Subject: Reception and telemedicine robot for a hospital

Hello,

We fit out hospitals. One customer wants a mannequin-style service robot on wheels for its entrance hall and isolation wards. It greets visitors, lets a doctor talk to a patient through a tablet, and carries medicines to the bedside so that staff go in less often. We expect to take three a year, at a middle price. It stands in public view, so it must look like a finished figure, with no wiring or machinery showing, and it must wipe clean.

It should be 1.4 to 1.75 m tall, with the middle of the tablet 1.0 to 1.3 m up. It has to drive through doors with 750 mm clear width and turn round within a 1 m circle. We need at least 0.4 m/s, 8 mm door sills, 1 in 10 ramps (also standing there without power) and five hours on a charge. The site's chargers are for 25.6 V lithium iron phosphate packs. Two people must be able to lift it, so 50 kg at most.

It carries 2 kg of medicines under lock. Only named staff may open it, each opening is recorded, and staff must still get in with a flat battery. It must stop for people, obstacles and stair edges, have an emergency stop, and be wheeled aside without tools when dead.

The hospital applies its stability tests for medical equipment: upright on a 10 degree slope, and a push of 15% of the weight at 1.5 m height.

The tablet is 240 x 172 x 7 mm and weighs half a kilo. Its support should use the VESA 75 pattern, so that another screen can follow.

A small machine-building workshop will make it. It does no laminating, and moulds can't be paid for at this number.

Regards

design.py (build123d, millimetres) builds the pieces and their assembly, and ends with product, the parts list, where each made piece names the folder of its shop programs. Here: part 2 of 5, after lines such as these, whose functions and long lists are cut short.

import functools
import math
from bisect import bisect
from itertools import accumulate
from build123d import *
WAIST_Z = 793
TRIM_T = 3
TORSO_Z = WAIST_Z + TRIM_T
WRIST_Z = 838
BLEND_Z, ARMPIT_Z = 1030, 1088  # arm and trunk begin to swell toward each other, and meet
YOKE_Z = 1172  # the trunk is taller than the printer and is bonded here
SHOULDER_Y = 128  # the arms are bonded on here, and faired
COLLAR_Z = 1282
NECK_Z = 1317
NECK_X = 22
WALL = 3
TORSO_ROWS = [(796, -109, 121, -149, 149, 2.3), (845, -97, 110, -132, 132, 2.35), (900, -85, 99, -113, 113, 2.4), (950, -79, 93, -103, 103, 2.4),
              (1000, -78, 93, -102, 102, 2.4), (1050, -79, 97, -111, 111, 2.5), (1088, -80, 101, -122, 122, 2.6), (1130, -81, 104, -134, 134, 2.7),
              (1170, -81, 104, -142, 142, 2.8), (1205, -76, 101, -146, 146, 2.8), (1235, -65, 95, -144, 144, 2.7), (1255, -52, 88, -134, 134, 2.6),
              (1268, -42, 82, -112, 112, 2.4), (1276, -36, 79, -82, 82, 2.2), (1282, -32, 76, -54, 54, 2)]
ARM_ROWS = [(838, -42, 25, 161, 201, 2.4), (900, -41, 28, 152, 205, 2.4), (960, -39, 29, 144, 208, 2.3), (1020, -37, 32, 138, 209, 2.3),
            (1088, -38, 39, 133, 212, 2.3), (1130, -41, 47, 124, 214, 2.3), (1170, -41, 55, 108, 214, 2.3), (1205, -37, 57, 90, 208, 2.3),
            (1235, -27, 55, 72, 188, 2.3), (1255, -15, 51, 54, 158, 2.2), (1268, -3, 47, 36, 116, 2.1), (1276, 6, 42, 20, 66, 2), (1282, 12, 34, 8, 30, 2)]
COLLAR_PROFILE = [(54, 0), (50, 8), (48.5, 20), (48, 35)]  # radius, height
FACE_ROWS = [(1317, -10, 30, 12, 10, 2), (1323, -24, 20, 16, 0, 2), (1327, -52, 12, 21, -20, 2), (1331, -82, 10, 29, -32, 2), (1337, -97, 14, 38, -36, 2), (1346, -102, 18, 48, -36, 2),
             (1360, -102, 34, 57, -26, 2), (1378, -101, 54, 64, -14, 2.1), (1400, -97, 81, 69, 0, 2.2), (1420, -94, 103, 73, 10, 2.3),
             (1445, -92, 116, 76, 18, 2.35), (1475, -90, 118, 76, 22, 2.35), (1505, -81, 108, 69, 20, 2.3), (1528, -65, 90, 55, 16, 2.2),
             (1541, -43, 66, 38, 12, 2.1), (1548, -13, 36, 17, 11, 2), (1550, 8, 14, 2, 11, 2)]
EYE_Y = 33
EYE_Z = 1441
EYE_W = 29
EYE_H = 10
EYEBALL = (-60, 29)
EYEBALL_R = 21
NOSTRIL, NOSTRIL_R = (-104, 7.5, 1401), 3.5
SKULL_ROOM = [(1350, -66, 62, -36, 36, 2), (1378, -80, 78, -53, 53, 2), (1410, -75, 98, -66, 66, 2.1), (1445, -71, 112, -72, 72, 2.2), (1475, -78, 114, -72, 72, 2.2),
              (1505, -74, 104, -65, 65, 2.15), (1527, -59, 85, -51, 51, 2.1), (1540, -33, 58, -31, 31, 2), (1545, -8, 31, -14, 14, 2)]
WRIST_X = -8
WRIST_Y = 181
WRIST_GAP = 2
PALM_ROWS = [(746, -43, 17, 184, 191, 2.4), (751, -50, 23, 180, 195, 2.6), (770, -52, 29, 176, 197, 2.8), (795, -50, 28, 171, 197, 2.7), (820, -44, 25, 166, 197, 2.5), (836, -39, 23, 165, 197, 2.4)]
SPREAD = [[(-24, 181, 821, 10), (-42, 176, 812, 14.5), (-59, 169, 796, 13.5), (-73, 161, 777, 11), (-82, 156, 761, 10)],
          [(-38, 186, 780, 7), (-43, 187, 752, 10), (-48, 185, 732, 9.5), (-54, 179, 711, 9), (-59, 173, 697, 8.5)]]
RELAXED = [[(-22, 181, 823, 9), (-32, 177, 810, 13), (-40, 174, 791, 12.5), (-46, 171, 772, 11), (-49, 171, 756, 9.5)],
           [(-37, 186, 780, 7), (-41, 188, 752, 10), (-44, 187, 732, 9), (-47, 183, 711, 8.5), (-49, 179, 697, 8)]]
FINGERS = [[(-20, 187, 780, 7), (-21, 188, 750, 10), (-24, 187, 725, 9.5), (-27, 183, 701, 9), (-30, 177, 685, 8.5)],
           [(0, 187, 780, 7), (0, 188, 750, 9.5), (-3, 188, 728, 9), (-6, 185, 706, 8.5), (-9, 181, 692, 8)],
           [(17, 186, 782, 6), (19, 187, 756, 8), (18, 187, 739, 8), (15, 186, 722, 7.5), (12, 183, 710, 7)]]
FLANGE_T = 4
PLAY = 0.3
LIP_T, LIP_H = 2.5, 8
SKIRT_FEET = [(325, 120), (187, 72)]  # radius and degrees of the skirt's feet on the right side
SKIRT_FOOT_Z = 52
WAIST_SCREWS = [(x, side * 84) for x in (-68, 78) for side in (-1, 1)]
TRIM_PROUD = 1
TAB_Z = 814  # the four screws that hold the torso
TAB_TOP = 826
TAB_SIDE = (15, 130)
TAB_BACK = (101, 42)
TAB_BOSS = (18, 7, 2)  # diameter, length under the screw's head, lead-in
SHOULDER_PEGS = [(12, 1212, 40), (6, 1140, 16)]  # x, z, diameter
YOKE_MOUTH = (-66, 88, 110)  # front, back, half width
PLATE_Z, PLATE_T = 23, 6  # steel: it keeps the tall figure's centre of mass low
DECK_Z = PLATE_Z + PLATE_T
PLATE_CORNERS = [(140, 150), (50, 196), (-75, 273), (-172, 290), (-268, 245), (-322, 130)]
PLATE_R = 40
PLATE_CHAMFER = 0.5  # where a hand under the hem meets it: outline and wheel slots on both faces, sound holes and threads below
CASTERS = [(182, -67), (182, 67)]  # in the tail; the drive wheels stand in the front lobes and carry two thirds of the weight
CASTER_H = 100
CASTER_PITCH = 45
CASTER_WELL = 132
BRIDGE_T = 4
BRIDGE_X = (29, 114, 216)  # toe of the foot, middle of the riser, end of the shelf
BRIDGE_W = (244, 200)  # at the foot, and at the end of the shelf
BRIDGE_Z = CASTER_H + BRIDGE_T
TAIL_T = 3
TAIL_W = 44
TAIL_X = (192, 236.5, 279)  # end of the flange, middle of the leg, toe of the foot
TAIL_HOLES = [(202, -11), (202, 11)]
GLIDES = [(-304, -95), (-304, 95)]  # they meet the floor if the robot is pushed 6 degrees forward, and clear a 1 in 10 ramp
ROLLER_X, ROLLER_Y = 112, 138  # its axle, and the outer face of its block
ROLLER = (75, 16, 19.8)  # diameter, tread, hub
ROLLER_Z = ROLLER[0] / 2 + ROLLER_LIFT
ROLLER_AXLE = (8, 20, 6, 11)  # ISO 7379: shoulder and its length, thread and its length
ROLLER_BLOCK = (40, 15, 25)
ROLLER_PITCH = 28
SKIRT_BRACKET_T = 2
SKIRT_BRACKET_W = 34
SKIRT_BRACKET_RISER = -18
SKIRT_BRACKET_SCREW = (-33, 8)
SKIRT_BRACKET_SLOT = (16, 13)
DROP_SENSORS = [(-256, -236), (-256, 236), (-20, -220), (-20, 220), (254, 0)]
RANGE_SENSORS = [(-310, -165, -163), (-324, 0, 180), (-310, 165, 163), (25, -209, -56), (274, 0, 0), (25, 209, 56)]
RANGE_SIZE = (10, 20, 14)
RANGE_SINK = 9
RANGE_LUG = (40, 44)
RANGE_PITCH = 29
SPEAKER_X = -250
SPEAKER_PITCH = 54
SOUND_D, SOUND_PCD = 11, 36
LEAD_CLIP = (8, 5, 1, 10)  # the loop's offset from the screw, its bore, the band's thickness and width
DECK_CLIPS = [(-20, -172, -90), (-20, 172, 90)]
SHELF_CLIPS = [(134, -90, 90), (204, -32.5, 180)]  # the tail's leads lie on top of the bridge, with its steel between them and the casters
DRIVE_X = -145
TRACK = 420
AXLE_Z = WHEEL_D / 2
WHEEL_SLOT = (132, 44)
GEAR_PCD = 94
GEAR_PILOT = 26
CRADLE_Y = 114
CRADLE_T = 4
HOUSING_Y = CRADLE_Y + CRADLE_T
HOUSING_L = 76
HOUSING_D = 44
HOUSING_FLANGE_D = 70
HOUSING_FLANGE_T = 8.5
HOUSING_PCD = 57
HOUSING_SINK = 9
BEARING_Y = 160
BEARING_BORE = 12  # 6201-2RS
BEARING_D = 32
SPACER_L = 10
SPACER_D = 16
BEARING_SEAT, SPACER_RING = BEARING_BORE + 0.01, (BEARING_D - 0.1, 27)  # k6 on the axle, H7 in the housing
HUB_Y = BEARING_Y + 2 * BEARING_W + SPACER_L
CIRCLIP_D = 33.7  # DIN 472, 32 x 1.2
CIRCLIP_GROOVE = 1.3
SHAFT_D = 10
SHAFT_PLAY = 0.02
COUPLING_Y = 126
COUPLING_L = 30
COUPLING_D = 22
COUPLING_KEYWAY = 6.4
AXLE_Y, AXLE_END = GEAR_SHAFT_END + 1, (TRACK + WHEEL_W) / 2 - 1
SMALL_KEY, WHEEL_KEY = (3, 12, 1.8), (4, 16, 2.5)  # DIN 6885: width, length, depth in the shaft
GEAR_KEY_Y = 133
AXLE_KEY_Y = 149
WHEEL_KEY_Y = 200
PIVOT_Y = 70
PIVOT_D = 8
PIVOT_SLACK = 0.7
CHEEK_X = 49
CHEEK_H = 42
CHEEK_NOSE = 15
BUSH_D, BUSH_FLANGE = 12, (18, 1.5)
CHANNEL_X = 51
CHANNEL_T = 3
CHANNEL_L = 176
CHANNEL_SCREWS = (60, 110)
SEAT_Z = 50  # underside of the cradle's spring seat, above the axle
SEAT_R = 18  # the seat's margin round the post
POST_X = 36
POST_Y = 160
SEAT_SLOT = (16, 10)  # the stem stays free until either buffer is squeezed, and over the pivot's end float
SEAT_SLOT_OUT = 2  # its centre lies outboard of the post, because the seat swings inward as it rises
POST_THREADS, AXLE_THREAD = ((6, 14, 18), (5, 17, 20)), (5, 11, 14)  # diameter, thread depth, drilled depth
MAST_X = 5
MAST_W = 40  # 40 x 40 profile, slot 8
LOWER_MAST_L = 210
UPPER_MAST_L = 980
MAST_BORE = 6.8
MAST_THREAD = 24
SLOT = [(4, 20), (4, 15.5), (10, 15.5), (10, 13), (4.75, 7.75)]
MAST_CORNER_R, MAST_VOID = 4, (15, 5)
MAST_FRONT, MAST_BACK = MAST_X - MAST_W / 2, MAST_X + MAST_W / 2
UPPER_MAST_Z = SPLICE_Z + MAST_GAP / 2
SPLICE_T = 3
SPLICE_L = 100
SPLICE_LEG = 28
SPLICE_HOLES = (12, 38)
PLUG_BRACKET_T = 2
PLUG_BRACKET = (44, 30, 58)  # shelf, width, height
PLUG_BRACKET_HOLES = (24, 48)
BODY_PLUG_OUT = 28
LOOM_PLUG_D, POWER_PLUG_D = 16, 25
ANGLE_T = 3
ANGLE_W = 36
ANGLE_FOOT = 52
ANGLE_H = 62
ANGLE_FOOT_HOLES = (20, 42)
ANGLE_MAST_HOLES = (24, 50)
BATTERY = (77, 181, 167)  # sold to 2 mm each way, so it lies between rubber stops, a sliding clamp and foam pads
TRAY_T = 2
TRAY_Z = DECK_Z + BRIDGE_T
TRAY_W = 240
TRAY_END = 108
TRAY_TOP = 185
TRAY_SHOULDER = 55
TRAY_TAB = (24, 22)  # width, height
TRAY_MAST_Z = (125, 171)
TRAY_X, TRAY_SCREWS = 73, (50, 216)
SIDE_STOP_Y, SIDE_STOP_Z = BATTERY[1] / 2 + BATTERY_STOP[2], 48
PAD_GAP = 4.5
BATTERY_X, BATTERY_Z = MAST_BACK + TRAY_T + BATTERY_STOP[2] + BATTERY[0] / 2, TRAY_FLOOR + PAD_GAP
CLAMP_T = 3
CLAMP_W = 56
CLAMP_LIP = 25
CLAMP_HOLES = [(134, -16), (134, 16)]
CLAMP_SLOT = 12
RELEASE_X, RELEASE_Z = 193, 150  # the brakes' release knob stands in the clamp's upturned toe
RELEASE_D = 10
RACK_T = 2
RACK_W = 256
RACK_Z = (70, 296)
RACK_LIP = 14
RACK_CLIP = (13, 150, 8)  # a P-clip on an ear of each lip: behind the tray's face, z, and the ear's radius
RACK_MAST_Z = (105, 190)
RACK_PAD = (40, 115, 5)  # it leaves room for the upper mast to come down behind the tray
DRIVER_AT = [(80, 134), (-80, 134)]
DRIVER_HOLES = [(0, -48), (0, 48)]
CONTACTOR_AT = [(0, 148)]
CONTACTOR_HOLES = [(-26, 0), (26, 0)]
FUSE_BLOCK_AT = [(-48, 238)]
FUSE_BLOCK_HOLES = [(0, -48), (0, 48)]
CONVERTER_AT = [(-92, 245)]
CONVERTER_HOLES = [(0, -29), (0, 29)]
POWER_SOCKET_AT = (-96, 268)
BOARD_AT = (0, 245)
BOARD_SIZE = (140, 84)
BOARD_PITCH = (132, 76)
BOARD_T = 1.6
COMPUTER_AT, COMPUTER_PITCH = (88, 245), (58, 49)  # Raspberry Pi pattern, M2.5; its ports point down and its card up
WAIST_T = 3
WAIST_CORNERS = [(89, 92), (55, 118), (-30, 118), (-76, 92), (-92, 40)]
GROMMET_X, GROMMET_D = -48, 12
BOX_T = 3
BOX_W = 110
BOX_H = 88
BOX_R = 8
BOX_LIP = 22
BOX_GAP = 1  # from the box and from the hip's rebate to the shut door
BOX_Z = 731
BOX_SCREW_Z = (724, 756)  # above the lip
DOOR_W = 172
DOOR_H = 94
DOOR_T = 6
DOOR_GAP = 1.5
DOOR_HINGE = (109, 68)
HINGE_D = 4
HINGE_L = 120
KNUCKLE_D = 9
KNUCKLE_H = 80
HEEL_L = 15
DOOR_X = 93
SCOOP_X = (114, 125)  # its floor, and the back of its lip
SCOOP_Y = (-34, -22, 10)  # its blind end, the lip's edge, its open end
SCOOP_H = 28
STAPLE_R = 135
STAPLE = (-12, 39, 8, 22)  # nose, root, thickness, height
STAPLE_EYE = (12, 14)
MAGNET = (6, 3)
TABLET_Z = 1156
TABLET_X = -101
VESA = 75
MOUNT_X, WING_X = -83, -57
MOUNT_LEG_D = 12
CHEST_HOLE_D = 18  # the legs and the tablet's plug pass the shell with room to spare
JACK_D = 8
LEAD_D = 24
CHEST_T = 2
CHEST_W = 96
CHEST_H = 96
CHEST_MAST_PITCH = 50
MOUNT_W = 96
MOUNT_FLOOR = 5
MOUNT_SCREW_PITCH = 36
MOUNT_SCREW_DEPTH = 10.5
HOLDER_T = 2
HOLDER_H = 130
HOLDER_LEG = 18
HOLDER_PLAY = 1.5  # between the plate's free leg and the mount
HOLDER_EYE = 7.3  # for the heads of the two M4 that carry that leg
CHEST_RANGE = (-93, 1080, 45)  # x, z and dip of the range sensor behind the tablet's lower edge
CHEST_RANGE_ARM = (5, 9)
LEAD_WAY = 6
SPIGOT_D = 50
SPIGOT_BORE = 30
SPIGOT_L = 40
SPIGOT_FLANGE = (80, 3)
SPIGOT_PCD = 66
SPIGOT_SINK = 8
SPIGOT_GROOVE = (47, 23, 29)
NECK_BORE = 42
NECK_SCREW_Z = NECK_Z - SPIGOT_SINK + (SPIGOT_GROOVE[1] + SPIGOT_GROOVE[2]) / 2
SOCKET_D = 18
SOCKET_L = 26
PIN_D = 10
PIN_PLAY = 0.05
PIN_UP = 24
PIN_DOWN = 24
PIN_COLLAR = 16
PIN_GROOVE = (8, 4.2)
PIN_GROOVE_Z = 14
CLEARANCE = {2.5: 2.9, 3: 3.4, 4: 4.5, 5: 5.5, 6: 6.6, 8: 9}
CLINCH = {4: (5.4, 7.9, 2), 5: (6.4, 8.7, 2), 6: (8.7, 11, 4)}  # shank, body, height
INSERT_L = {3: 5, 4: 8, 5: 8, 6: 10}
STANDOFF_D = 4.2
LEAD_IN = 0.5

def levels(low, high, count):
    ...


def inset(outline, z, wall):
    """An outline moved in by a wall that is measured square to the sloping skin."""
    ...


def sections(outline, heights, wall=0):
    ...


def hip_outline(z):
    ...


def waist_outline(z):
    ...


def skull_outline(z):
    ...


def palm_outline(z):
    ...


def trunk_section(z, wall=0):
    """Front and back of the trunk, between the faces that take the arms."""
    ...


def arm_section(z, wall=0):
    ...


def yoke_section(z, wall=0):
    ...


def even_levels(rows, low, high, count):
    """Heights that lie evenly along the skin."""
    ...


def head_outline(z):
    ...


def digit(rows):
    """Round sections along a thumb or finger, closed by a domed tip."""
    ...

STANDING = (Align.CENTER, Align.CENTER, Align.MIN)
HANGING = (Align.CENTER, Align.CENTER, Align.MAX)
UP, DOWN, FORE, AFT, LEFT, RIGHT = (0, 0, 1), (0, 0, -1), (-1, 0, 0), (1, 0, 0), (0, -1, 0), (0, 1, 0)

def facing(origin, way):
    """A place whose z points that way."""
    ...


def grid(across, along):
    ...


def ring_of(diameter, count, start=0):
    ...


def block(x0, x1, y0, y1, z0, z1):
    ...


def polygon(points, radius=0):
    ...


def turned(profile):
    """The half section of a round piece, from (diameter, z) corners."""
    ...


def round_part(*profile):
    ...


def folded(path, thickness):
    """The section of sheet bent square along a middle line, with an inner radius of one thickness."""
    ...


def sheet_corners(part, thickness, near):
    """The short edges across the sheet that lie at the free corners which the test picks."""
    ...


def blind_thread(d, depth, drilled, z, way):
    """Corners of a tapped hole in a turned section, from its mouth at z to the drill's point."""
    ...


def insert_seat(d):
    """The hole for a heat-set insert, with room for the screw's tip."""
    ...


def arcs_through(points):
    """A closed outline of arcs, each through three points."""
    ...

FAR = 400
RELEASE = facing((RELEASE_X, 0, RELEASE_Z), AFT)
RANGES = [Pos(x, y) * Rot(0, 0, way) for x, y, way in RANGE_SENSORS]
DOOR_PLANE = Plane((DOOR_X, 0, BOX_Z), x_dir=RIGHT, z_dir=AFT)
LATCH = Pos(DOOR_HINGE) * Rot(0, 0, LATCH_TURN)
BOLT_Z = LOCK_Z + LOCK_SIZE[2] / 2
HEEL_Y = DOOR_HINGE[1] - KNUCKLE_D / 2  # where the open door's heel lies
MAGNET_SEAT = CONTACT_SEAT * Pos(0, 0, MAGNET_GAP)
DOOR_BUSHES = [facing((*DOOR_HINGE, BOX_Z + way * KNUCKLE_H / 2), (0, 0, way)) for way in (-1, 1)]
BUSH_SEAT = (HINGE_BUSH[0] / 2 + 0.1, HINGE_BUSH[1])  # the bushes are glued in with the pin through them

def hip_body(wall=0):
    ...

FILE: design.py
def make_medicine_door():
    (x, y), (nose, root, thick, high), half = DOOR_HINGE, STAPLE, KNUCKLE_H / 2
    (floor, roof), (end, lip, side) = SCOOP_X, SCOOP_Y
    with BuildPart() as bosses:
        add(block(x - KNUCKLE_D / 2, x + 30, HEEL_Y, y + HEEL_L, BOX_Z - half, BOX_Z + half))
        fillet(bosses.edges().filter_by(Axis.Z).sort_by_distance((0, 0, BOX_Z))[0], KNUCKLE_D / 2)
        add(block(floor - WALL, x + 30, end - WALL, side + WALL, BOX_Z - SCOOP_H / 2 - WALL, BOX_Z + SCOOP_H / 2 + WALL))
        with Locations(LATCH * Pos(0, -STAPLE_R, BOLT_Z)):
            add(block(nose, root, -thick / 2, thick / 2, -high / 2, high / 2))
            Box(STAPLE_EYE[0], thick, STAPLE_EYE[1], mode=Mode.SUBTRACT)
    with BuildPart() as hollows:
        with BuildSketch(Plane.XY.offset(BOX_Z)):  # a finger hooks behind the scoop's lip
            add(polygon([(floor, end), (roof, end), (roof, lip), (x + 30, lip), (x + 30, side), (floor, side)], 3))
        extrude(amount=SCOOP_H / 2, both=True)
        with Locations((x, y, BOX_Z)):
            Cylinder(HINGE_D / 2 + 0.25, KNUCKLE_H)
        with Locations(DOOR_BUSHES):
            Cylinder(KNUCKLE_D / 2 + 2 * PLAY, DOOR_H, align=STANDING)
            Cylinder(*BUSH_SEAT, align=HANGING)
        with Locations(MAGNET_SEAT * Pos(0, 0, MAGNET[1])):
            Cylinder(MAGNET[0] / 2 + 0.2, 2 * MAGNET[1], align=HANGING)
    with BuildPart() as door:
        with BuildSketch(DOOR_PLANE):
            with Locations((-0.5, 0)):
                RectangleRounded(DOOR_W - 2 * DOOR_GAP - 1, DOOR_H - 2 * DOOR_GAP, 8)
        extrude(amount=50)
        add(hip_body(DOOR_T), mode=Mode.SUBTRACT)
        add(bosses.part)
        add(hollows.part, mode=Mode.SUBTRACT)
        add(hip_body(), mode=Mode.INTERSECT)
    return door.part


def make_medicine_box():
    """A seamless tub. Its mouth follows the shut door, and a lip keeps the contents in when the door is open."""
    low = BOX_Z - BOX_H / 2
    with BuildPart() as room:
        with BuildSketch(Plane((MAST_BACK + BOX_T, 0, BOX_Z), x_dir=RIGHT, z_dir=AFT)):
            RectangleRounded(BOX_W - 2 * BOX_T, BOX_H - 2 * BOX_T, BOX_R - BOX_T)
        extrude(amount=FAR)
        fillet(room.faces().sort_by(Axis.X)[0].edges(), BOX_T)
        add(block(DOOR_X, FAR, -BOX_W, BOX_W, low, low + BOX_LIP) - hip_body(DOOR_T + BOX_GAP + BOX_T), mode=Mode.SUBTRACT)
    with BuildPart() as box:
        with BuildSketch(Plane((MAST_BACK, 0, BOX_Z), x_dir=RIGHT, z_dir=AFT)):
            RectangleRounded(BOX_W, BOX_H, BOX_R)
        extrude(amount=FAR)
        add(hip_body(DOOR_T + BOX_GAP), mode=Mode.INTERSECT)
        add(room.part, mode=Mode.SUBTRACT)
        with Locations([facing((MAST_BACK, 0, z), AFT) for z in BOX_SCREW_Z]):
            Cylinder(CLEARANCE[6] / 2, BOX_T, align=STANDING, mode=Mode.SUBTRACT)
    return box.part


def hinge_pin_profile():
    tip = HINGE_D - 2 * LEAD_IN
    return [(0, 0), (tip, 0), (HINGE_D, LEAD_IN), (HINGE_D, HINGE_L - LEAD_IN), (tip, HINGE_L), (0, HINGE_L)]


def make_hinge_pin():  # it lies loose, and is drawn out with a magnet
    with BuildPart() as pin:
        revolve(turned(hinge_pin_profile()))
    return pin.part


def make_waist_trim():
    with BuildPart() as trim:
        extrude(arcs_through(inset(hip_outline, WAIST_Z, -TRIM_PROUD)), TRIM_T, dir=UP)
        extrude(arcs_through(inset(waist_outline, WAIST_Z + LIP_H + 2, WALL)), TRIM_T, dir=UP, mode=Mode.SUBTRACT)
    return trim.part


# ---- Torso, arms and hands

TABS = [facing((TAB_SIDE[0], side * TAB_SIDE[1], TAB_Z), (0, side, 0)) for side in (-1, 1)] + [facing((TAB_BACK[0], side * TAB_BACK[1], TAB_Z), AFT) for side in (-1, 1)]
VESA_HOLES = [(y, TABLET_Z + z) for y, z in grid(VESA, VESA)]
JACK_HOLES = [(side * VESA / 2, TABLET_Z) for side in (1, -1)]  # for the tablet, and for the range sensor behind it
YOKE_MOUTH_X, YOKE_MOUTH_HALF = (YOKE_MOUTH[0] + YOKE_MOUTH[1]) / 2, (YOKE_MOUTH[1] - YOKE_MOUTH[0]) / 2
NECK_SCREWS = [(NECK_X + x, y) for x, y in ring_of(SPIGOT_PCD, 3, 60)]


def chest_holes(holes):
    return [Solid.make_cylinder(CHEST_HOLE_D / 2, YOKE_MOUTH[0] - MOUNT_X, Plane((MOUNT_X, y, z), x_dir=UP, z_dir=AFT)) for y, z in holes]


def shoulder_holes(x, z, diameter):
    return [Solid.make_cylinder(diameter / 2 + PLAY, LIP_H, Plane((x, side * SHOULDER_Y, z), z_dir=(0, -side, 0))) for side in (-1, 1)]


def yoke_mouth(inward=0):
    with BuildSketch(Plane.XY.offset(YOKE_Z)) as mouth:
        with Locations((YOKE_MOUTH_X, 0)):
            RectangleRounded(2 * (YOKE_MOUTH_HALF - inward), 2 * (YOKE_MOUTH[2] - inward), 62 - inward)
    return mouth.sketch


def make_torso():
    def heights(low, high):
        return levels(low, BLEND_Z, 15)[:-1] + levels(BLEND_Z, high, 15)

    boss, seat, lead_in = TAB_BOSS
    with BuildPart() as room:
        loft([trunk_section(z, WALL) for z in heights(TORSO_Z - 1, YOKE_Z - FLANGE_T)])
        with Locations(TABS):
            add(round_part((0, PLAY), (boss - 2 * lead_in, PLAY), (boss, PLAY + lead_in), (boss, 30), (0, 30)), mode=Mode.SUBTRACT)
    with BuildPart() as torso:
        loft([trunk_section(z) for z in heights(TORSO_Z, YOKE_Z)])
        add([block(-FAR, FAR, side * SHOULDER_Y, side * FAR, BLEND_Z, COLLAR_Z) for side in (-1, 1)], mode=Mode.SUBTRACT)
        add(room.part, mode=Mode.SUBTRACT)
        extrude(yoke_mouth(), -FLANGE_T - 1, mode=Mode.SUBTRACT)
        add(chest_holes([hole for hole in VESA_HOLES if hole[1] < YOKE_Z] + JACK_HOLES), mode=Mode.SUBTRACT)
        add(shoulder_holes(*SHOULDER_PEGS[1]), mode=Mode.SUBTRACT)
        with Locations(TABS):
            Cylinder(CLEARANCE[5] / 2, 30, align=STANDING, mode=Mode.SUBTRACT)
            with Locations((0, 0, seat)):
                Cylinder(5.25, 30, align=STANDING, mode=Mode.SUBTRACT)
    return torso.part


def make_yoke():
    with BuildPart() as room:
        loft([yoke_section(z, WALL) for z in even_levels(TORSO_ROWS, YOKE_Z + FLANGE_T, COLLAR_Z - 5, 16)])
        add(block(-FAR, FAR, WALL - SHOULDER_Y, SHOULDER_Y - WALL, YOKE_Z, COLLAR_Z), mode=Mode.INTERSECT)
        with Locations([(x, y, COLLAR_Z) for x, y in NECK_SCREWS]):
            Cylinder(6, 14, align=HANGING, mode=Mode.SUBTRACT)
    with BuildPart() as yoke:
        loft([yoke_section(z) for z in even_levels(TORSO_ROWS, YOKE_Z, COLLAR_Z, 18)])
        add(block(-FAR, FAR, -SHOULDER_Y, SHOULDER_Y, YOKE_Z - 1, COLLAR_Z + 1), mode=Mode.INTERSECT)
        add(room.part, mode=Mode.SUBTRACT)
        extrude(yoke_mouth(PLAY), -LIP_H)
        extrude(yoke_mouth(PLAY + LIP_T), LIP_H + 1, both=True, mode=Mode.SUBTRACT)
        add(chest_holes([hole for hole in VESA_HOLES if hole[1] > YOKE_Z]), mode=Mode.SUBTRACT)
        add(shoulder_holes(*SHOULDER_PEGS[0]), mode=Mode.SUBTRACT)
        with Locations((NECK_X, 0, COLLAR_Z)):
            Cylinder(NECK_BORE / 2, 20, mode=Mode.SUBTRACT)
        with Locations([(x, y, COLLAR_Z) for x, y in NECK_SCREWS]):
            add(insert_seat(4), mode=Mode.SUBTRACT)
    return yoke.part


@functools.cache
def arm_body():
    """The right arm as it hangs."""
    def heights(low, high):
        return levels(low, BLEND_Z, 12)[:-1] + levels(BLEND_Z, YOKE_Z, 14)[:-1] + even_levels(ARM_ROWS, YOKE_Z, high, 16)

    wrist = Pos(WRIST_X, WRIST_Y, WRIST_Z)
    with BuildPart() as arm:
        loft([arm_section(z) for z in heights(WRIST_Z, 1269)])
        add(block(-FAR, FAR, 0, SHOULDER_Y, WRIST_Z, COLLAR_Z), mode=Mode.SUBTRACT)
        loft([arm_section(z, WALL) for z in heights(WRIST_Z + SOCKET_L + 4, 1254)], mode=Mode.SUBTRACT)
        for x, z, diameter in SHOULDER_PEGS:
            with Locations(facing((x, SHOULDER_Y, z), LEFT)):
                Cone(diameter / 2, diameter / 2 - LEAD_IN, LIP_H, align=STANDING)
                Cylinder(diameter / 2 - WALL, 2 * LIP_H, mode=Mode.SUBTRACT)
        with Locations(wrist):
            Cylinder(SOCKET_D / 2 + PLAY, SOCKET_L, align=STANDING, mode=Mode.SUBTRACT)
            Cylinder(PIN_D / 2, SOCKET_L + 6, align=STANDING, mode=Mode.SUBTRACT)
            with Locations(facing((0, 0, PIN_GROOVE_Z), AFT)):
                Cylinder(CLEARANCE[4] / 2, 50, align=STANDING, mode=Mode.SUBTRACT)
    return arm.part


ARM_NEST = Rot(0, 0, 45) * Rot(0, 50, 0) * Pos(0, 0, -ARMPIT_Z)  # an arm fits the printer corner to corner


def make_right_arm():
    with BuildPart() as arm:
        with Locations(ARM_NEST):
            add(arm_body())
    return arm.part


def make_left_arm():
    with BuildPart() as arm:
        with Locations(ARM_NEST):
            add(arm_body().mirror(Plane.XZ))
    return arm.part


def hand_body(thumb_and_index):
    top = WRIST_Z - WRIST_GAP
    with BuildPart() as hand:
        loft(sections(palm_outline, even_levels(PALM_ROWS, PALM_ROWS[0][0], top, 20)))
        for rows in thumb_and_index + FINGERS:
            loft(digit(rows))
        with Locations((WRIST_X, WRIST_Y, top)):
            Cylinder(PIN_D / 2 + PLAY, PIN_DOWN + 1, align=HANGING, mode=Mode.SUBTRACT)
    return hand.part


def make_right_hand():
    return hand_body(RELAXED)


def make_left_hand():
    with BuildPart() as hand:
        add(hand_body(SPREAD))
        mirror(about=Plane.XZ, mode=Mode.REPLACE)
    return hand.part


def wrist_pin_profile():
    stem, (groove, width) = PIN_D - PIN_PLAY, PIN_GROOVE
    low = -WRIST_GAP - PIN_DOWN
    return [(0, low), (PIN_D - 2 * LEAD_IN, low), (PIN_D, low + LEAD_IN), (PIN_D, -WRIST_GAP), (PIN_COLLAR, -WRIST_GAP), (PIN_COLLAR, 0), (stem, 0), (stem, PIN_GROOVE_Z - width / 2),
            (groove, PIN_GROOVE_Z - width / 2), (groove, PIN_GROOVE_Z + width / 2), (stem, PIN_GROOVE_Z + width / 2), (stem, PIN_UP - 1), (stem - 2, PIN_UP), (0, PIN_UP)]


def make_wrist_pin():
    with BuildPart() as pin:
        revolve(turned(wrist_pin_profile()))
    return pin.part


def sleeve_profile(outside, bore, length, c=LEAD_IN):
    return [(bore + 2 * c, 0), (outside - 2 * c, 0), (outside, c), (outside, length - c), (outside - 2 * c, length), (bore + 2 * c, length), (bore, length - c), (bore, c)]


def make_wrist_socket():
    with BuildPart() as socket:
        revolve(turned(sleeve_profile(SOCKET_D, PIN_D, SOCKET_L)))
        with Locations(facing((0, 0, PIN_GROOVE_Z), AFT)):
            Cylinder(2, SOCKET_D, align=STANDING, mode=Mode.SUBTRACT)
    return socket.part


# ---- Neck and head

def make_collar():
    height = NECK_Z - COLLAR_Z
    bore, lip = NECK_BORE / 2 - PLAY - WALL, NECK_BORE / 2 - PLAY
    recess = SPIGOT_FLANGE[0] / 2 + PLAY
    with BuildPart() as collar:
        with BuildSketch(Plane.XZ):
            with BuildLine():
                Spline(COLLAR_PROFILE)
                Polyline(COLLAR_PROFILE[-1], (recess, height), (recess, height - SPIGOT_SINK), (bore, height - SPIGOT_SINK), (bore, -FLANGE_T), (lip - LEAD_IN, -FLANGE_T),
                         (lip, LEAD_IN - FLANGE_T), (lip, 0), COLLAR_PROFILE[0])
            make_face()
        revolve()
        with Locations(ring_of(SPIGOT_PCD, 3, 60)):
            Hole(CLEARANCE[4] / 2)
    return collar.part


def spigot_profile():
    (flange, thick), (groove, low, high) = SPIGOT_FLANGE, SPIGOT_GROOVE
    return [(SPIGOT_BORE, 0), (flange, 0), (flange, thick), (SPIGOT_D, thick), (SPIGOT_D, low), (groove, low), (groove, high), (SPIGOT_D, high), (SPIGOT_D, SPIGOT_L - 1),
            (SPIGOT_D - 2, SPIGOT_L), (SPIGOT_BORE, SPIGOT_L)]


def make_neck_spigot():
    with BuildPart() as spigot:
        revolve(turned(spigot_profile()))
        with Locations(ring_of(SPIGOT_PCD, 3, 60)):
            Hole(CLEARANCE[4] / 2)
    return spigot.part


NECK_INSERT = facing((NECK_X + SPIGOT_D / 2 + 2 + INSERT_L[5], 0, NECK_SCREW_Z), AFT)


def make_head():
    chin, brow, crown = 1356, 1468, FACE_ROWS[-1][0]
    heights = even_levels(FACE_ROWS, NECK_Z, chin, 22)[:-1] + levels(chin, brow, 46)[:-1] + even_levels(FACE_ROWS, brow, crown, 30)
    with BuildPart() as hollows:
        with BuildSketch(Plane.YZ.offset(EYEBALL[0] - 10)):
            with BuildLine():
                for rise in (0.6, -0.4):
                    ThreePointArc((EYE_Y - EYE_W / 2, EYE_Z - 1), (EYE_Y, EYE_Z + rise * EYE_H), (EYE_Y + EYE_W / 2, EYE_Z + 1))
            make_face()
        extrude(amount=30, dir=FORE)
        with Locations((*EYEBALL, EYE_Z)):
            Sphere(EYEBALL_R, mode=Mode.SUBTRACT)
        with Locations(NOSTRIL):
            Sphere(NOSTRIL_R)
        mirror(about=Plane.XZ)
    with BuildPart() as head:
        loft(sections(head_outline, heights))
        add(hollows.part, mode=Mode.SUBTRACT)
        loft(sections(skull_outline, even_levels(SKULL_ROOM, SKULL_ROOM[0][0], SKULL_ROOM[-1][0], 20)), mode=Mode.SUBTRACT)
        with Locations((NECK_X, 0, NECK_Z)):
            Cylinder(SPIGOT_D / 2 + PLAY, SPIGOT_L, align=STANDING, mode=Mode.SUBTRACT)
            Cone(SPIGOT_D / 2 + 1.2, SPIGOT_D / 2 + PLAY, 1, align=STANDING, mode=Mode.SUBTRACT)
        with Locations(NECK_INSERT):
            add(insert_seat(5), mode=Mode.SUBTRACT)
            Cylinder(3.2, 30, align=STANDING, mode=Mode.SUBTRACT)
    return head.part


# ---- Tablet mount

MOUNT_DEPTH = MOUNT_X - TABLET_X - HOLDER_T
MOUNT_INSERTS = [facing((side * MOUNT_W / 2, up * MOUNT_SCREW_PITCH / 2, MOUNT_DEPTH + HOLDER_T - MOUNT_SCREW_DEPTH), (side, 0, 0)) for side in (-1, 1) for up in (-1, 1)]
CHEST = Plane((0, 0, TABLET_Z), x_dir=LEFT, z_dir=FORE).location
MOUNT = CHEST * Pos(0, 0, -MOUNT_X)
# It looks from 15 to 75 degrees down, and sees table tops, beds, seats and knees ahead of the hem.
CHEST_SENSOR = Pos(CHEST_RANGE[0], 0, CHEST_RANGE[1]) * Rot(0, 0, 180) * Rot(0, CHEST_RANGE[2], 0)
SENSOR_INSERTS = [CHEST_SENSOR * Pos(0, side * RANGE_PITCH / 2) for side in (-1, 1)]


def make_tablet_mount():
    """It stands on the chest bracket by its four legs, and touches the shell nowhere. Two arms hold the range sensor."""
    (thick, wide), inner, seat = CHEST_RANGE_ARM, RANGE_SIZE[1] / 2 + 0.5, MOUNT.inverse() * CHEST_SENSOR
    with BuildPart() as mount:
        with BuildSketch():
            RectangleRounded(MOUNT_W, MOUNT_W, 6)
            RectangleRounded(MOUNT_W - 32, MOUNT_W - 40, 8, mode=Mode.SUBTRACT)
            SlotOverall(MOUNT_W - 8, CHEST_HOLE_D, mode=Mode.SUBTRACT)
        extrude(amount=MOUNT_DEPTH)
        chamfer(mount.faces().sort_by(Axis.Z)[-1].outer_wire().edges(), 1.5)
        with Locations(grid(VESA, VESA)):
            Cylinder(MOUNT_LEG_D / 2, WING_X - MOUNT_X, align=HANGING)
        with Locations([(x, y, MOUNT_DEPTH) for x, y in grid(VESA, VESA)]):
            CounterBoreHole(CLEARANCE[4] / 2, 4.2, MOUNT_DEPTH - MOUNT_FLOOR)
        with Locations(MOUNT_INSERTS):
            add(insert_seat(4), mode=Mode.SUBTRACT)
        for side in (-1, 1):
            add(block(side * inner, side * (inner + wide), -MOUNT_W / 2, CHEST_RANGE[1] - 2 - TABLET_Z, 0, thick))
            add(seat * block(-RANGE_SIZE[0] / 2, RANGE_SIZE[0] / 2, side * inner, side * (inner + wide), -RANGE_SINK, 0))
        with Locations([MOUNT.inverse() * place for place in SENSOR_INSERTS]):
            add(insert_seat(3), mode=Mode.SUBTRACT)
        add(block(-LEAD_WAY / 2, LEAD_WAY / 2, -MOUNT_W / 2, 0, 0, LEAD_WAY), mode=Mode.SUBTRACT)
    return mount.part


HOLDER_FAST, HOLDER_FREE = -MOUNT_W / 2 - HOLDER_T, MOUNT_W / 2 + HOLDER_PLAY + HOLDER_T  # the legs' outer faces
HOLDER_HOLES = [(facing((leg, up * MOUNT_SCREW_PITCH / 2, -MOUNT_SCREW_DEPTH), way), diameter)
                for leg, way, diameter in ((HOLDER_FAST, FORE, CLEARANCE[4]), (HOLDER_FREE, AFT, HOLDER_EYE)) for up in (-1, 1)]


def make_tablet_plate():
    """One leg is screwed to the mount. The other stands clear of it and rests on two screw heads, so neither is sprung."""
    fast, free = HOLDER_FAST + HOLDER_T / 2, HOLDER_FREE - HOLDER_T / 2
    with BuildPart() as plate:
        with BuildSketch(Plane.XZ):
            add(folded([(fast, -HOLDER_LEG), (fast, -HOLDER_T / 2), (free, -HOLDER_T / 2), (free, -HOLDER_LEG)], HOLDER_T))
        extrude(amount=HOLDER_H / 2, both=True)
        fillet(sheet_corners(plate.part, HOLDER_T, lambda at: at.Z < 0.1 - HOLDER_LEG), 4)
        Hole(LEAD_D / 2)
        for seat, diameter in HOLDER_HOLES:
            with Locations(seat):
                Cylinder(diameter / 2, HOLDER_T, align=HANGING, mode=Mode.SUBTRACT)
    return plate.part


CHEST_DEPTH = MAST_FRONT - WING_X


def make_chest_bracket():
    half, low, high = MAST_W / 2 + 3, CHEST_T / 2, CHEST_DEPTH - CHEST_T / 2
    with BuildPart() as bracket:
        with BuildSketch(Plane.XZ):
            add(folded([(-CHEST_W / 2, high), (-half, high), (-half, low), (half, low), (half, high), (CHEST_W / 2, high)], CHEST_T))
        extrude(amount=CHEST_H / 2, both=True)
        fillet(sheet_corners(bracket.part, CHEST_T, lambda at: abs(at.X) > CHEST_W / 2 - 0.1), 4)
        with Locations(grid(VESA, VESA)):
            Hole(CLINCH[4][0] / 2)
        with Locations([(y, 0) for y, _ in JACK_HOLES]):
            Hole(JACK_D / 2 + 0.1)
        with Locations((0, -CHEST_MAST_PITCH / 2), (0, CHEST_MAST_PITCH / 2)):
            Hole(CLEARANCE[6] / 2)
    return bracket.part


# ---- Chassis

DRIVES = [Pos(DRIVE_X, 0, AXLE_Z) * Rot(0, 0, turn) for turn in (180, 0)]  # left, right
SKIRT_BRACKETS = [Rot(0, 0, side * degrees) * Pos(radius, 0, DECK_Z) for radius, degrees in SKIRT_FEET for side in (-1, 1)]
MAST_ANGLES = [Pos(MAST_X, 0, z) * Rot(0, 0, turn) * Pos(MAST_W / 2, 0) for z in (DECK_Z, WAIST_Z + WAIST_T) for turn in (-90, 90)]


def plan(place):
    return place.position.X, place.position.Y


def clips_at(loops, z):
    return [Pos(x, y, z) * Rot(0, 0, way) * Pos(0, -LEAD_CLIP[0]) for x, y, way in loops]


ROLLER_BLOCKS = [Pos(ROLLER_X, side * (ROLLER_Y - ROLLER_BLOCK[1] / 2), DECK_Z) for side in (-1, 1)]
ROLLER_HOLES = [plan(seat * Pos(way * ROLLER_PITCH / 2, 0)) for seat in ROLLER_BLOCKS for way in (-1, 1)]
DECK_CLIP_HOLES, SHELF_CLIP_HOLES = ([plan(clip) for clip in clips_at(loops, 0)] for loops in (DECK_CLIPS, SHELF_CLIPS))

CASTER_HOLES = [(x + u, y + v) for x, y in CASTERS for u, v in grid(CASTER_PITCH, CASTER_PITCH)]
CHANNEL_HOLES = [(DRIVE_X + u, v) for u, v in grid(*CHANNEL_SCREWS)]
ANGLE_HOLES = [plan(angle * Pos(out, 0)) for angle in MAST_ANGLES[:2] for out in ANGLE_FOOT_HOLES]
TRAY_HOLES = [(TRAY_X + u, v) for u, v in grid(*TRAY_SCREWS)]
BRACKET_HOLES = [plan(bracket * Pos(SKIRT_BRACKET_SCREW[0], side * SKIRT_BRACKET_SCREW[1])) for bracket in SKIRT_BRACKETS for side in (-1, 1)]
SPEAKER_HOLES = [(SPEAKER_X + u, v) for u, v in grid(SPEAKER_PITCH, SPEAKER_PITCH)]
SOUND_HOLES = [(SPEAKER_X + u, v) for u, v in [(0, 0), *ring_of(SOUND_PCD, 6)]]
RANGE_HOLES = [plan(sensor * Pos(0, side * RANGE_PITCH / 2)) for sensor in RANGES for side in (-1, 1)]
POSTS = [plan(drive * Pos(POST_X, POST_Y)) for drive in DRIVES]


def on_plate(places):
    return [at for at in places if at[0] < TAIL_X[0]]


def on_tail(places):
    return [at for at in places if at[0] > TAIL_X[0]]


# Tapped holes, by their threads
PLATE_THREADS = {3: on_plate(RANGE_HOLES), 4: SPEAKER_HOLES + DECK_CLIP_HOLES, 5: CHANNEL_HOLES + ANGLE_HOLES + TRAY_HOLES + BRACKET_HOLES + ROLLER_HOLES + GLIDES, 12: on_plate(DROP_SENSORS)}
PLATE_MOUTHS = {**PLATE_THREADS, SOUND_D: SOUND_HOLES}  # chamfered on the underside
BRIDGE_THREADS = {4: SHELF_CLIP_HOLES, 5: CLAMP_HOLES + TAIL_HOLES}
TAIL_THREADS = {3: on_tail(RANGE_HOLES), 12: on_tail(DROP_SENSORS)}


def range_faces(sensors):
    return [Pos(x, y) * Rot(0, 0, way) * Pos(RANGE_SIZE[0] / 2, 0) for x, y, way in sensors]


def range_notches(sensors):
    with BuildSketch() as notches:
        with Locations(range_faces(sensors)):
            RectangleRounded(2 * RANGE_SIZE[0] + 1, RANGE_SIZE[1] + 1, 1)
    return notches.sketch


def base_plate_blank():
    """The plate with its edges still square."""
    with BuildPart() as plate:
        with BuildSketch():
            add(polygon(PLATE_CORNERS + [(x, -y) for x, y in PLATE_CORNERS[::-1]], PLATE_R))
            with Locations(range_faces(on_plate(RANGE_SENSORS))):
                RectangleRounded(*RANGE_LUG, 3, align=(Align.MAX, Align.CENTER))
            with Locations(CASTERS):
                Circle(CASTER_WELL / 2, mode=Mode.SUBTRACT)
            with Locations([(ROLLER_X, side * (ROLLER_Y + ROLLER[0] / 2)) for side in (-1, 1)]):
                RectangleRounded(ROLLER[0] + 4, ROLLER[0], 3, mode=Mode.SUBTRACT)
            with Locations((DRIVE_X, -TRACK / 2), (DRIVE_X, TRACK / 2)):
                RectangleRounded(*WHEEL_SLOT, 8, mode=Mode.SUBTRACT)
            with Locations(SOUND_HOLES):
                Circle(SOUND_D / 2, mode=Mode.SUBTRACT)
            add(range_notches(on_plate(RANGE_SENSORS)), mode=Mode.SUBTRACT)
        extrude(amount=PLATE_T)
        for diameter, holes in (*PLATE_THREADS.items(), (CLEARANCE[6], POSTS), (CLEARANCE[8], [(MAST_X, 0)])):
            with Locations(holes):
                Hole(diameter / 2)
    return plate.part


def make_base_plate():
    with BuildPart() as plate:
        add(base_plate_blank())
        contours = [wire for face in plate.faces().filter_by(Plane.XY) for wire in face.wires() if len(wire.edges()) > 1]
        chamfer([edge for wire in contours for edge in wire.edges()], PLATE_CHAMFER)
        mouths = [wire.edge() for wire in plate.faces().sort_by(Axis.Z)[0].inner_wires() if len(wire.edges()) == 1]
        chamfer([edge for edge in mouths if round(2 * edge.radius, 1) in PLATE_MOUTHS], PLATE_CHAMFER)
    return plate.part


def make_caster_bridge():
    """Its foot lies under the battery tray, and its shelf carries both casters."""
    (toe, riser, end), (wide, narrow), low, high = BRIDGE_X, BRIDGE_W, DECK_Z + BRIDGE_T / 2, CASTER_H + BRIDGE_T / 2
    half = [(toe, wide / 2), (riser + 5 * BRIDGE_T, wide / 2), (end, narrow / 2)]
    with BuildPart() as bridge:
        with BuildSketch(Plane.XZ):
            add(folded([(toe, low), (riser, low), (riser, high), (end, high)], BRIDGE_T))
        extrude(amount=wide / 2, both=True)
        with BuildSketch():
            add(polygon(half + [(x, -y) for x, y in half[::-1]], 6))
        extrude(amount=FAR, mode=Mode.INTERSECT)
        for diameter, holes in ((CLINCH[6][0], CASTER_HOLES), (CLEARANCE[5], TRAY_HOLES), *BRIDGE_THREADS.items()):
            with Locations(holes):
                Hole(diameter / 2, FAR)
    return bridge.part


def make_tail_bracket():
    """It hangs from the bridge, and holds the two sensors behind the casters at the height of the others."""
    (end, leg, toe), low, high = TAIL_X, DECK_Z - TAIL_T / 2, CASTER_H - TAIL_T / 2
    with BuildPart() as bracket:
        with BuildSketch(Plane.XZ):
            add(folded([(end, high), (leg, high), (leg, low), (toe, low)], TAIL_T))
        extrude(amount=TAIL_W / 2, both=True)
        fillet(sheet_corners(bracket.part, TAIL_T, lambda at: not end + 0.1 < at.X < toe - 0.1), 4)
        extrude(range_notches(on_tail(RANGE_SENSORS)), DECK_Z, dir=UP, mode=Mode.SUBTRACT)
        for diameter, holes in (*TAIL_THREADS.items(), (CLEARANCE[5], TAIL_HOLES)):
            with Locations(holes):
                Hole(diameter / 2, FAR)
    return bracket.part


@functools.cache
def make_roller_block():
    with BuildPart() as roller_block:
        Box(*ROLLER_BLOCK, align=STANDING)
        with Locations((-ROLLER_PITCH / 2, 0), (ROLLER_PITCH / 2, 0)):
            Hole(CLEARANCE[5] / 2)
        with Locations(facing((0, 0, ROLLER_Z - DECK_Z), RIGHT)):
            Hole(ROLLER_AXLE[2] / 2)
    return roller_block.part


@functools.cache
def make_skirt_bracket():
    low, high, heel, toe = SKIRT_BRACKET_T / 2, SKIRT_FOOT_Z - DECK_Z - SKIRT_BRACKET_T / 2, SKIRT_BRACKET_SCREW[0] - 10, 12
    with BuildPart() as bracket:
        with BuildSketch(Plane.XZ):
            add(folded([(heel, low), (SKIRT_BRACKET_RISER, low), (SKIRT_BRACKET_RISER, high), (toe, high)], SKIRT_BRACKET_T))
        extrude(amount=SKIRT_BRACKET_W / 2, both=True)
        fillet(sheet_corners(bracket.part, SKIRT_BRACKET_T, lambda at: not heel + 0.1 < at.X < toe - 0.1), 4)
        with BuildSketch():
            SlotOverall(*SKIRT_BRACKET_SLOT)
            with Locations([(SKIRT_BRACKET_SCREW[0], side * SKIRT_BRACKET_SCREW[1]) for side in (-1, 1)]):
                Circle(CLEARANCE[5] / 2)
        extrude(amount=SKIRT_FOOT_Z, mode=Mode.SUBTRACT)
    return bracket.part


def mast_section():
    with BuildSketch() as profile:
        RectangleRounded(MAST_W, MAST_W, MAST_CORNER_R)
        with PolarLocations(0, 4):
            add(polygon(SLOT + [(-x, y) for x, y in SLOT[::-1]]), mode=Mode.SUBTRACT)
        with Locations(grid(2 * MAST_VOID[0], 2 * MAST_VOID[0])):
            Circle(MAST_VOID[1] / 2, mode=Mode.SUBTRACT)
        Circle(MAST_BORE / 2, mode=Mode.SUBTRACT)
    return profile.sketch


def make_lower_mast():
    with BuildPart() as mast:
        extrude(mast_section(), LOWER_MAST_L, dir=UP)
        Cylinder(4, MAST_THREAD, align=STANDING, mode=Mode.SUBTRACT)
    return mast.part


# Bolts through the upper mast, which fix the heights of waist plate and chest bracket: z, and the way that the head faces
CROSS_BOLTS = [(WAIST_Z + WAIST_T + z, LEFT) for z in ANGLE_MAST_HOLES] + [(TABLET_Z + way * CHEST_MAST_PITCH / 2, FORE) for way in (-1, 1)]


def make_upper_mast():
    with BuildPart() as mast:
        extrude(mast_section(), UPPER_MAST_L, dir=UP)
        with Locations([facing((0, 0, z - UPPER_MAST_Z), way) for z, way in CROSS_BOLTS]):
            Hole(CLEARANCE[6] / 2)
    return mast.part


def make_mast_splice():
    """Its legs guide the upper mast as the figure is lowered."""
    leg = (MAST_W + SPLICE_T) / 2 + 2 * PLAY
    with BuildPart() as splice:
        with BuildSketch(Plane.XZ):
            add(folded([(-leg, SPLICE_T - SPLICE_LEG), (-leg, SPLICE_T / 2), (leg, SPLICE_T / 2), (leg, SPLICE_T - SPLICE_LEG)], SPLICE_T))
        extrude(amount=SPLICE_L / 2, both=True)
        fillet(sheet_corners(splice.part, SPLICE_T, lambda at: at.Z < SPLICE_T - SPLICE_LEG + 0.1), 8)
        with Locations([(0, side * along) for along in SPLICE_HOLES for side in (-1, 1)]):
            Hole(CLEARANCE[6] / 2)
    return splice.part


@functools.cache
def make_plug_bracket():
    (shelf, width, height), middle = PLUG_BRACKET, PLUG_BRACKET_T / 2
    with BuildPart() as bracket:
        with BuildSketch(Plane.XZ):
            add(folded([(shelf, middle), (middle, middle), (middle, height)], PLUG_BRACKET_T))
        extrude(amount=width / 2, both=True)
        fillet(sheet_corners(bracket.part, PLUG_BRACKET_T, lambda at: at.X > shelf - 0.1 or at.Z > height - 0.1), 5)
        with Locations((BODY_PLUG_OUT, 0)):
            Hole(LOOM_PLUG_D / 2 + PLAY)
        with Locations([facing((0, 0, z), AFT) for z in PLUG_BRACKET_HOLES]):
            Hole(CLEARANCE[6] / 2)
    return bracket.part


@functools.cache
def make_mast_angle():
    with BuildPart() as angle:
        with BuildSketch(Plane.XZ):
            add(folded([(ANGLE_FOOT, ANGLE_T / 2), (ANGLE_T / 2, ANGLE_T / 2), (ANGLE_T / 2, ANGLE_H)], ANGLE_T))
        extrude(amount=ANGLE_W / 2, both=True)
        fillet(sheet_corners(angle.part, ANGLE_T, lambda at: at.X > ANGLE_FOOT - 0.1 or at.Z > ANGLE_H - 0.1), 5)
        with Locations([(x, 0) for x in ANGLE_FOOT_HOLES]):
            Hole(CLEARANCE[5] / 2)
        with Locations([facing((0, 0, z), AFT) for z in ANGLE_MAST_HOLES]):
            Hole(CLEARANCE[6] / 2)
    return angle.part


def make_battery_tray():
    """Its upright is the mast's gusset, and two tabs stand beside the battery."""
    back, floor, side, (tab, height) = MAST_BACK + TRAY_T / 2, TRAY_Z + TRAY_T / 2, SIDE_STOP_Y + TRAY_T / 2, TRAY_TAB
    half = [(TRAY_W / 2, 0), (TRAY_W / 2, TRAY_SHOULDER), (MAST_W / 2, TRAY_TOP)]
    with BuildPart() as tray:
        with BuildSketch(Plane.XZ):
            add(folded([(back, TRAY_TOP), (back, floor), (TRAY_END, floor)], TRAY_T))
        extrude(amount=TRAY_W / 2, both=True)
        with BuildSketch(Plane.YZ):
            add(polygon(half + [(-y, z) for y, z in half[::-1]]))
        extrude(amount=FAR, mode=Mode.INTERSECT)
        fillet(sheet_corners(tray.part, TRAY_T, lambda at: at.X > TRAY_END - 0.1 or at.Z > TRAY_TOP - 0.1), 5)
        add([block(TRAY_X - tab / 2 - TRAY_T, TRAY_X + tab / 2 + TRAY_T, way * (side - 2.5 * TRAY_T), way * FAR, 0, FAR) for way in (-1, 1)], mode=Mode.SUBTRACT)
        with BuildSketch(Plane.YZ.offset(TRAY_X)):
            add(folded([(-side, TRAY_Z + height), (-side, floor), (side, floor), (side, TRAY_Z + height)], TRAY_T))
        extrude(amount=tab / 2, both=True)
        fillet(sheet_corners(tray.part, TRAY_T, lambda at: at.X > back + TRAY_T and at.Z > TRAY_Z + height - 0.1), 5)
        with Locations(TRAY_HOLES):
            Hole(CLEARANCE[5] / 2, TRAY_TOP)
        with Locations([facing((back, 0, z), AFT) for z in TRAY_MAST_Z]):
            Hole(CLEARANCE[6] / 2)
    return tray.part


BATTERY_BACK, CLAMP_Z = BATTERY_X + BATTERY[0] / 2, BATTERY_Z + BATTERY[2] + PAD_GAP


def make_battery_clamp():
    """It slides on its slots until it holds the battery against the stops; the pads take up the case's height. Its toe carries the brakes' release knob."""
    leg, top, low, lip = BATTERY_BACK + CLAMP_T / 2, CLAMP_Z + CLAMP_T / 2, BRIDGE_Z + CLAMP_T / 2, BATTERY_BACK - CLAMP_LIP
    toe, tip = RELEASE_X - CLAMP_T / 2, RELEASE_Z + 1.5 * RELEASE_D
    with BuildPart() as clamp:
        with BuildSketch(Plane.XZ):
            add(folded([(lip, top), (leg, top), (leg, low), (toe, low), (toe, tip)], CLAMP_T))
        extrude(amount=CLAMP_W / 2, both=True)
        fillet(sheet_corners(clamp.part, CLAMP_T, lambda at: at.X < lip + 0.1 or abs(at.Z - tip) < 0.1), 3)
        with BuildSketch():
            with Locations(CLAMP_HOLES):
                SlotOverall(CLAMP_SLOT, CLEARANCE[5])
        extrude(amount=FAR, mode=Mode.SUBTRACT)
        with Locations(RELEASE):
            Cylinder(RELEASE_D / 2 + 0.1, CLAMP_T, align=HANGING, mode=Mode.SUBTRACT)
    return clamp.part


RACK = Plane((MAST_FRONT - RACK_PAD[2] - RACK_T, 0, 0), x_dir=LEFT, z_dir=FORE).location
RACK_BACK = Plane((MAST_FRONT - RACK_PAD[2], 0, 0), x_dir=RIGHT, z_dir=AFT).location
UNIT_HOLES = [(u + a, v + b) for places, holes in ((DRIVER_AT, DRIVER_HOLES), (CONTACTOR_AT, CONTACTOR_HOLES), (CONVERTER_AT, CONVERTER_HOLES)) for u, v in places for a, b in holes]
FUSE_HOLES = [(u + a, v + b) for u, v in FUSE_BLOCK_AT for a, b in FUSE_BLOCK_HOLES]
BOARD_HOLES, COMPUTER_HOLES = ([(at[0] + u, at[1] + v) for u, v in grid(*pitch)] for at, pitch in ((BOARD_AT, BOARD_PITCH), (COMPUTER_AT, COMPUTER_PITCH[::-1])))
LIP_SEATS = [Plane((side * RACK_W / 2, RACK_CLIP[1] - LEAD_CLIP[0], -RACK_CLIP[0]), x_dir=(0, 0, -side), z_dir=(side, 0, 0)).location for side in (1, -1)]  # left, right


def make_electronics_tray():
    half = (RACK_W - RACK_T) / 2
    with BuildPart() as tray:
        with BuildSketch(Plane.XZ.offset(-RACK_Z[0])):
            add(folded([(-half, -RACK_LIP), (-half, -RACK_T / 2), (half, -RACK_T / 2), (half, -RACK_LIP)], RACK_T))
        extrude(amount=RACK_Z[0] - RACK_Z[1])
        fillet(sheet_corners(tray.part, RACK_T, lambda at: at.Z < 0.1 - RACK_LIP), 4)
        for diameter, front, back in ((CLINCH[4][0], UNIT_HOLES, FUSE_HOLES), (STANDOFF_D, BOARD_HOLES, COMPUTER_HOLES), (CLEARANCE[6], [(0, z) for z in RACK_MAST_Z], []),
                                      (POWER_PLUG_D + 2 * PLAY, [], [POWER_SOCKET_AT])):
            with Locations(front + [(-u, v) for u, v in back]):
                Hole(diameter / 2)
        with Locations(LIP_SEATS):
            Cylinder(RACK_CLIP[2], RACK_T, align=HANGING)
            Cylinder(CLINCH[4][0] / 2, RACK_T, align=HANGING, mode=Mode.SUBTRACT)
    return tray.part


def make_tray_pad():
    with BuildPart() as pad:
        with BuildSketch():
            with Locations((0, sum(RACK_MAST_Z) / 2)):
                RectangleRounded(*RACK_PAD[:2], 4)
            with Locations([(0, z) for z in RACK_MAST_Z]):
                Circle(CLEARANCE[6] / 2, mode=Mode.SUBTRACT)
        extrude(amount=RACK_PAD[2])
    return pad.part


def make_control_board():
    with BuildPart() as board:
        with BuildSketch():
            Rectangle(*BOARD_SIZE)
            with Locations(grid(*BOARD_PITCH)):
                Circle(1.6, mode=Mode.SUBTRACT)
        extrude(amount=BOARD_T)
    return board.part


def make_waist_plate():
    floor, side, back = WAIST_Z + WAIST_T / 2, TAB_SIDE[1] - WAIST_T / 2, TAB_BACK[0] - WAIST_T / 2
    with BuildPart() as plate:
        with BuildSketch(Plane.XY.offset(WAIST_Z)):
            add(polygon(WAIST_CORNERS + [(x, -y) for x, y in WAIST_CORNERS[::-1]], 10))
        extrude(amount=WAIST_T)
        with BuildSketch(Plane.YZ.offset(TAB_SIDE[0])):
            add(folded([(-side, TAB_TOP), (-side, floor), (side, floor), (side, TAB_TOP)], WAIST_T))
        extrude(amount=15, both=True)
        with BuildSketch(Plane.XZ):
            add(folded([(0, floor), (back, floor), (back, TAB_TOP)], WAIST_T))
        extrude(amount=TAB_BACK[1] + 12, both=True)
        fillet(sheet_corners(plate.part, WAIST_T, lambda at: at.Z > TAB_TOP - 0.1), 5)
        with BuildSketch(Plane.XY.offset(WAIST_Z)):
            with Locations((MAST_X, 0)):
                RectangleRounded(MAST_W + 1, MAST_W + 1, MAST_CORNER_R)
            for diameter, holes in ((CLEARANCE[5], WAIST_SCREWS), (CLINCH[5][0], ANGLE_HOLES), (GROMMET_D, [(GROMMET_X, 0)])):
                with Locations(holes):
                    Circle(diameter / 2)
        extrude(amount=WAIST_T, mode=Mode.SUBTRACT)
        with Locations(TABS):
            Cylinder(CLINCH[5][0] / 2, WAIST_T, align=HANGING, mode=Mode.SUBTRACT)
    return plate.part


# ---- Drive

def make_pivot_channel():
    wall, floor, pivot = CHANNEL_X + CHANNEL_T / 2, CHANNEL_T / 2, AXLE_Z - DECK_Z
    with BuildPart() as channel:
        with BuildSketch(Plane.XZ):
            add(folded([(-wall, pivot + CHEEK_NOSE), (-wall, floor), (wall, floor), (wall, pivot + CHEEK_NOSE)], CHANNEL_T))
        extrude(amount=CHANNEL_L / 2, both=True)
        fillet(sheet_corners(channel.part, CHANNEL_T, lambda at: at.Z > pivot), 12)
        with Locations(grid(*CHANNEL_SCREWS)):
            Hole(CLEARANCE[5] / 2)
        with Locations([facing((0, side * PIVOT_Y, pivot), AFT) for side in (-1, 1)]):
            Hole(PIVOT_D / 2)
    return channel.part


@functools.cache
def make_drive_cradle():
    cheek, web, nose, seat = CHEEK_X - CRADLE_T / 2, CRADLE_Y + CRADLE_T / 2, PIVOT_Y - CHEEK_NOSE, SEAT_Z + CRADLE_T / 2
    flat, root, tip = CHEEK_X - 2 * CRADLE_T, CRADLE_Y - 4 * CRADLE_T, POST_Y + SEAT_R
    with BuildPart() as cradle:
        with BuildSketch():
            add(folded([(-cheek, nose), (-cheek, web), (cheek, web), (cheek, nose)], CRADLE_T))
        extrude(amount=CHEEK_H, both=True)
        with BuildSketch(Plane.YZ):
            add(polygon([(nose, -CHEEK_NOSE), (root, -CHEEK_H), (tip, -CHEEK_H), (tip, CHEEK_H), (root, CHEEK_H), (nose, CHEEK_NOSE)], 8))
        extrude(amount=CHEEK_X, both=True, mode=Mode.INTERSECT)
        with BuildSketch(Plane.YZ):
            add(folded([(web, 0), (web, seat), (HOUSING_Y + 3 * CRADLE_T, seat)], CRADLE_T))
        extrude(amount=flat, both=True)
        with BuildSketch(Plane.XY.offset(SEAT_Z)):
            start = HOUSING_Y + 3 * CRADLE_T
            add(polygon([(-flat, start), (flat, start), (POST_X + SEAT_R, POST_Y - 12), (POST_X + SEAT_R, tip), (POST_X - SEAT_R - 4, tip)]))
            with Locations((POST_X, POST_Y + SEAT_SLOT_OUT)):
                SlotOverall(*SEAT_SLOT, rotation=90, mode=Mode.SUBTRACT)
        extrude(amount=CRADLE_T)
        fillet(sheet_corners(cradle.part, CRADLE_T, lambda at: at.Y > tip - 0.1), 8)
        with BuildSketch(Plane.XZ.offset(-HOUSING_Y)):
            Circle(GEAR_PILOT / 2 + PLAY)
            with Locations(ring_of(GEAR_PCD, 4, 45)):
                Circle(CLEARANCE[5] / 2)
        extrude(amount=CRADLE_T, mode=Mode.SUBTRACT)
        with Locations([facing((x, CRADLE_Y, z), LEFT) for x, z in ring_of(HOUSING_PCD, 4)]):
            CounterSinkHole(CLEARANCE[4] / 2, HOUSING_SINK / 2, CRADLE_T, 90)
        with Locations(facing((0, PIVOT_Y, 0), AFT)):
            Hole(BUSH_D / 2)
    return cradle.part


def housing_profile():
    seat, clip, c = BEARING_Y - HOUSING_Y, HUB_Y - HOUSING_Y, LEAD_IN
    return [(GEAR_PILOT + 2 * c, 0), (HOUSING_FLANGE_D, 0), (HOUSING_FLANGE_D, HOUSING_FLANGE_T), (HOUSING_D, HOUSING_FLANGE_T), (HOUSING_D, HOUSING_L - c), (HOUSING_D - 2 * c, HOUSING_L),
            (BEARING_D + 2 * c, HOUSING_L), (BEARING_D, HOUSING_L - c), (BEARING_D, clip + CIRCLIP_GROOVE), (CIRCLIP_D, clip + CIRCLIP_GROOVE), (CIRCLIP_D, clip), (BEARING_D, clip),
            (BEARING_D, seat), (GEAR_PILOT, seat), (GEAR_PILOT, c)]


@functools.cache
def make_bearing_housing():
    with BuildPart() as housing:
        revolve(turned(housing_profile()))
        with Locations(ring_of(HOUSING_PCD, 4)):
            Hole(2)
    return housing.part


def axle_profile():
    stub, hub, c = SHAFT_D - SHAFT_PLAY, BEARING_BORE - SHAFT_PLAY, LEAD_IN
    collar = COUPLING_Y + COUPLING_L
    return [(0, AXLE_Y), (stub - 2 * c, AXLE_Y), (stub, AXLE_Y + c), (stub, collar), (SPACER_D, collar), (SPACER_D, BEARING_Y), (BEARING_SEAT, BEARING_Y), (BEARING_SEAT, HUB_Y),
            (hub, HUB_Y + c), (hub, AXLE_END - c), (hub - 2 * c, AXLE_END), *blind_thread(*AXLE_THREAD, AXLE_END, -1)]


def keyseat(key, shaft, at):
    width, length, depth = key
    return Plane((shaft / 2 - depth, 0, at), x_dir=UP, z_dir=AFT) * Face(Wire(SlotOverall(length, width, mode=Mode.PRIVATE).edges()))


AXLE_KEYS = [(SMALL_KEY, SHAFT_D, AXLE_KEY_Y), (WHEEL_KEY, BEARING_BORE, WHEEL_KEY_Y)]


@functools.cache
def make_axle():
    seats = [keyseat(*key) for key in AXLE_KEYS]
    with BuildPart() as axle:
        revolve(turned(axle_profile()))
        extrude(seats, 4, dir=AFT, mode=Mode.SUBTRACT)
    return axle.part


@functools.cache
def make_coupling():
    with BuildPart() as coupling:
        revolve(turned(sleeve_profile(COUPLING_D, SHAFT_D, COUPLING_L)))
        add(block(0, COUPLING_KEYWAY, -SMALL_KEY[0] / 2, SMALL_KEY[0] / 2, 0, COUPLING_L), mode=Mode.SUBTRACT)
        with Locations(facing((0, 0, GEAR_KEY_Y - COUPLING_Y), AFT)):
            Cylinder(2, COUPLING_D, align=STANDING, mode=Mode.SUBTRACT)
    return coupling.part


def inner_spacer_profile():
    return sleeve_profile(SPACER_D, BEARING_BORE + 0.1, SPACER_L, 0.3)


def outer_spacer_profile():
    return sleeve_profile(*SPACER_RING, SPACER_L, 0.3)


@functools.cache
def make_inner_spacer():
    with BuildPart() as spacer:
        revolve(turned(inner_spacer_profile()))
    return spacer.part


@functools.cache
def make_outer_spacer():
    with BuildPart() as spacer:
        revolve(turned(outer_spacer_profile()))
    return spacer.part


def bush_profile():
    (flange, thick), seat = BUSH_FLANGE, BUSH_D + 0.03
    return [(PIVOT_D, -thick), (flange, -thick), (flange, 0), (seat, 0), (seat, CRADLE_T - LEAD_IN), (seat - LEAD_IN, CRADLE_T), (PIVOT_D, CRADLE_T)]


@functools.cache
def make_pivot_bush():
    with BuildPart() as bush:
        revolve(turned(bush_profile()))
    return bush.part


CLIP_AT = CHANNEL_X + CHANNEL_T - CHEEK_X + CRADLE_T + PIVOT_SLACK
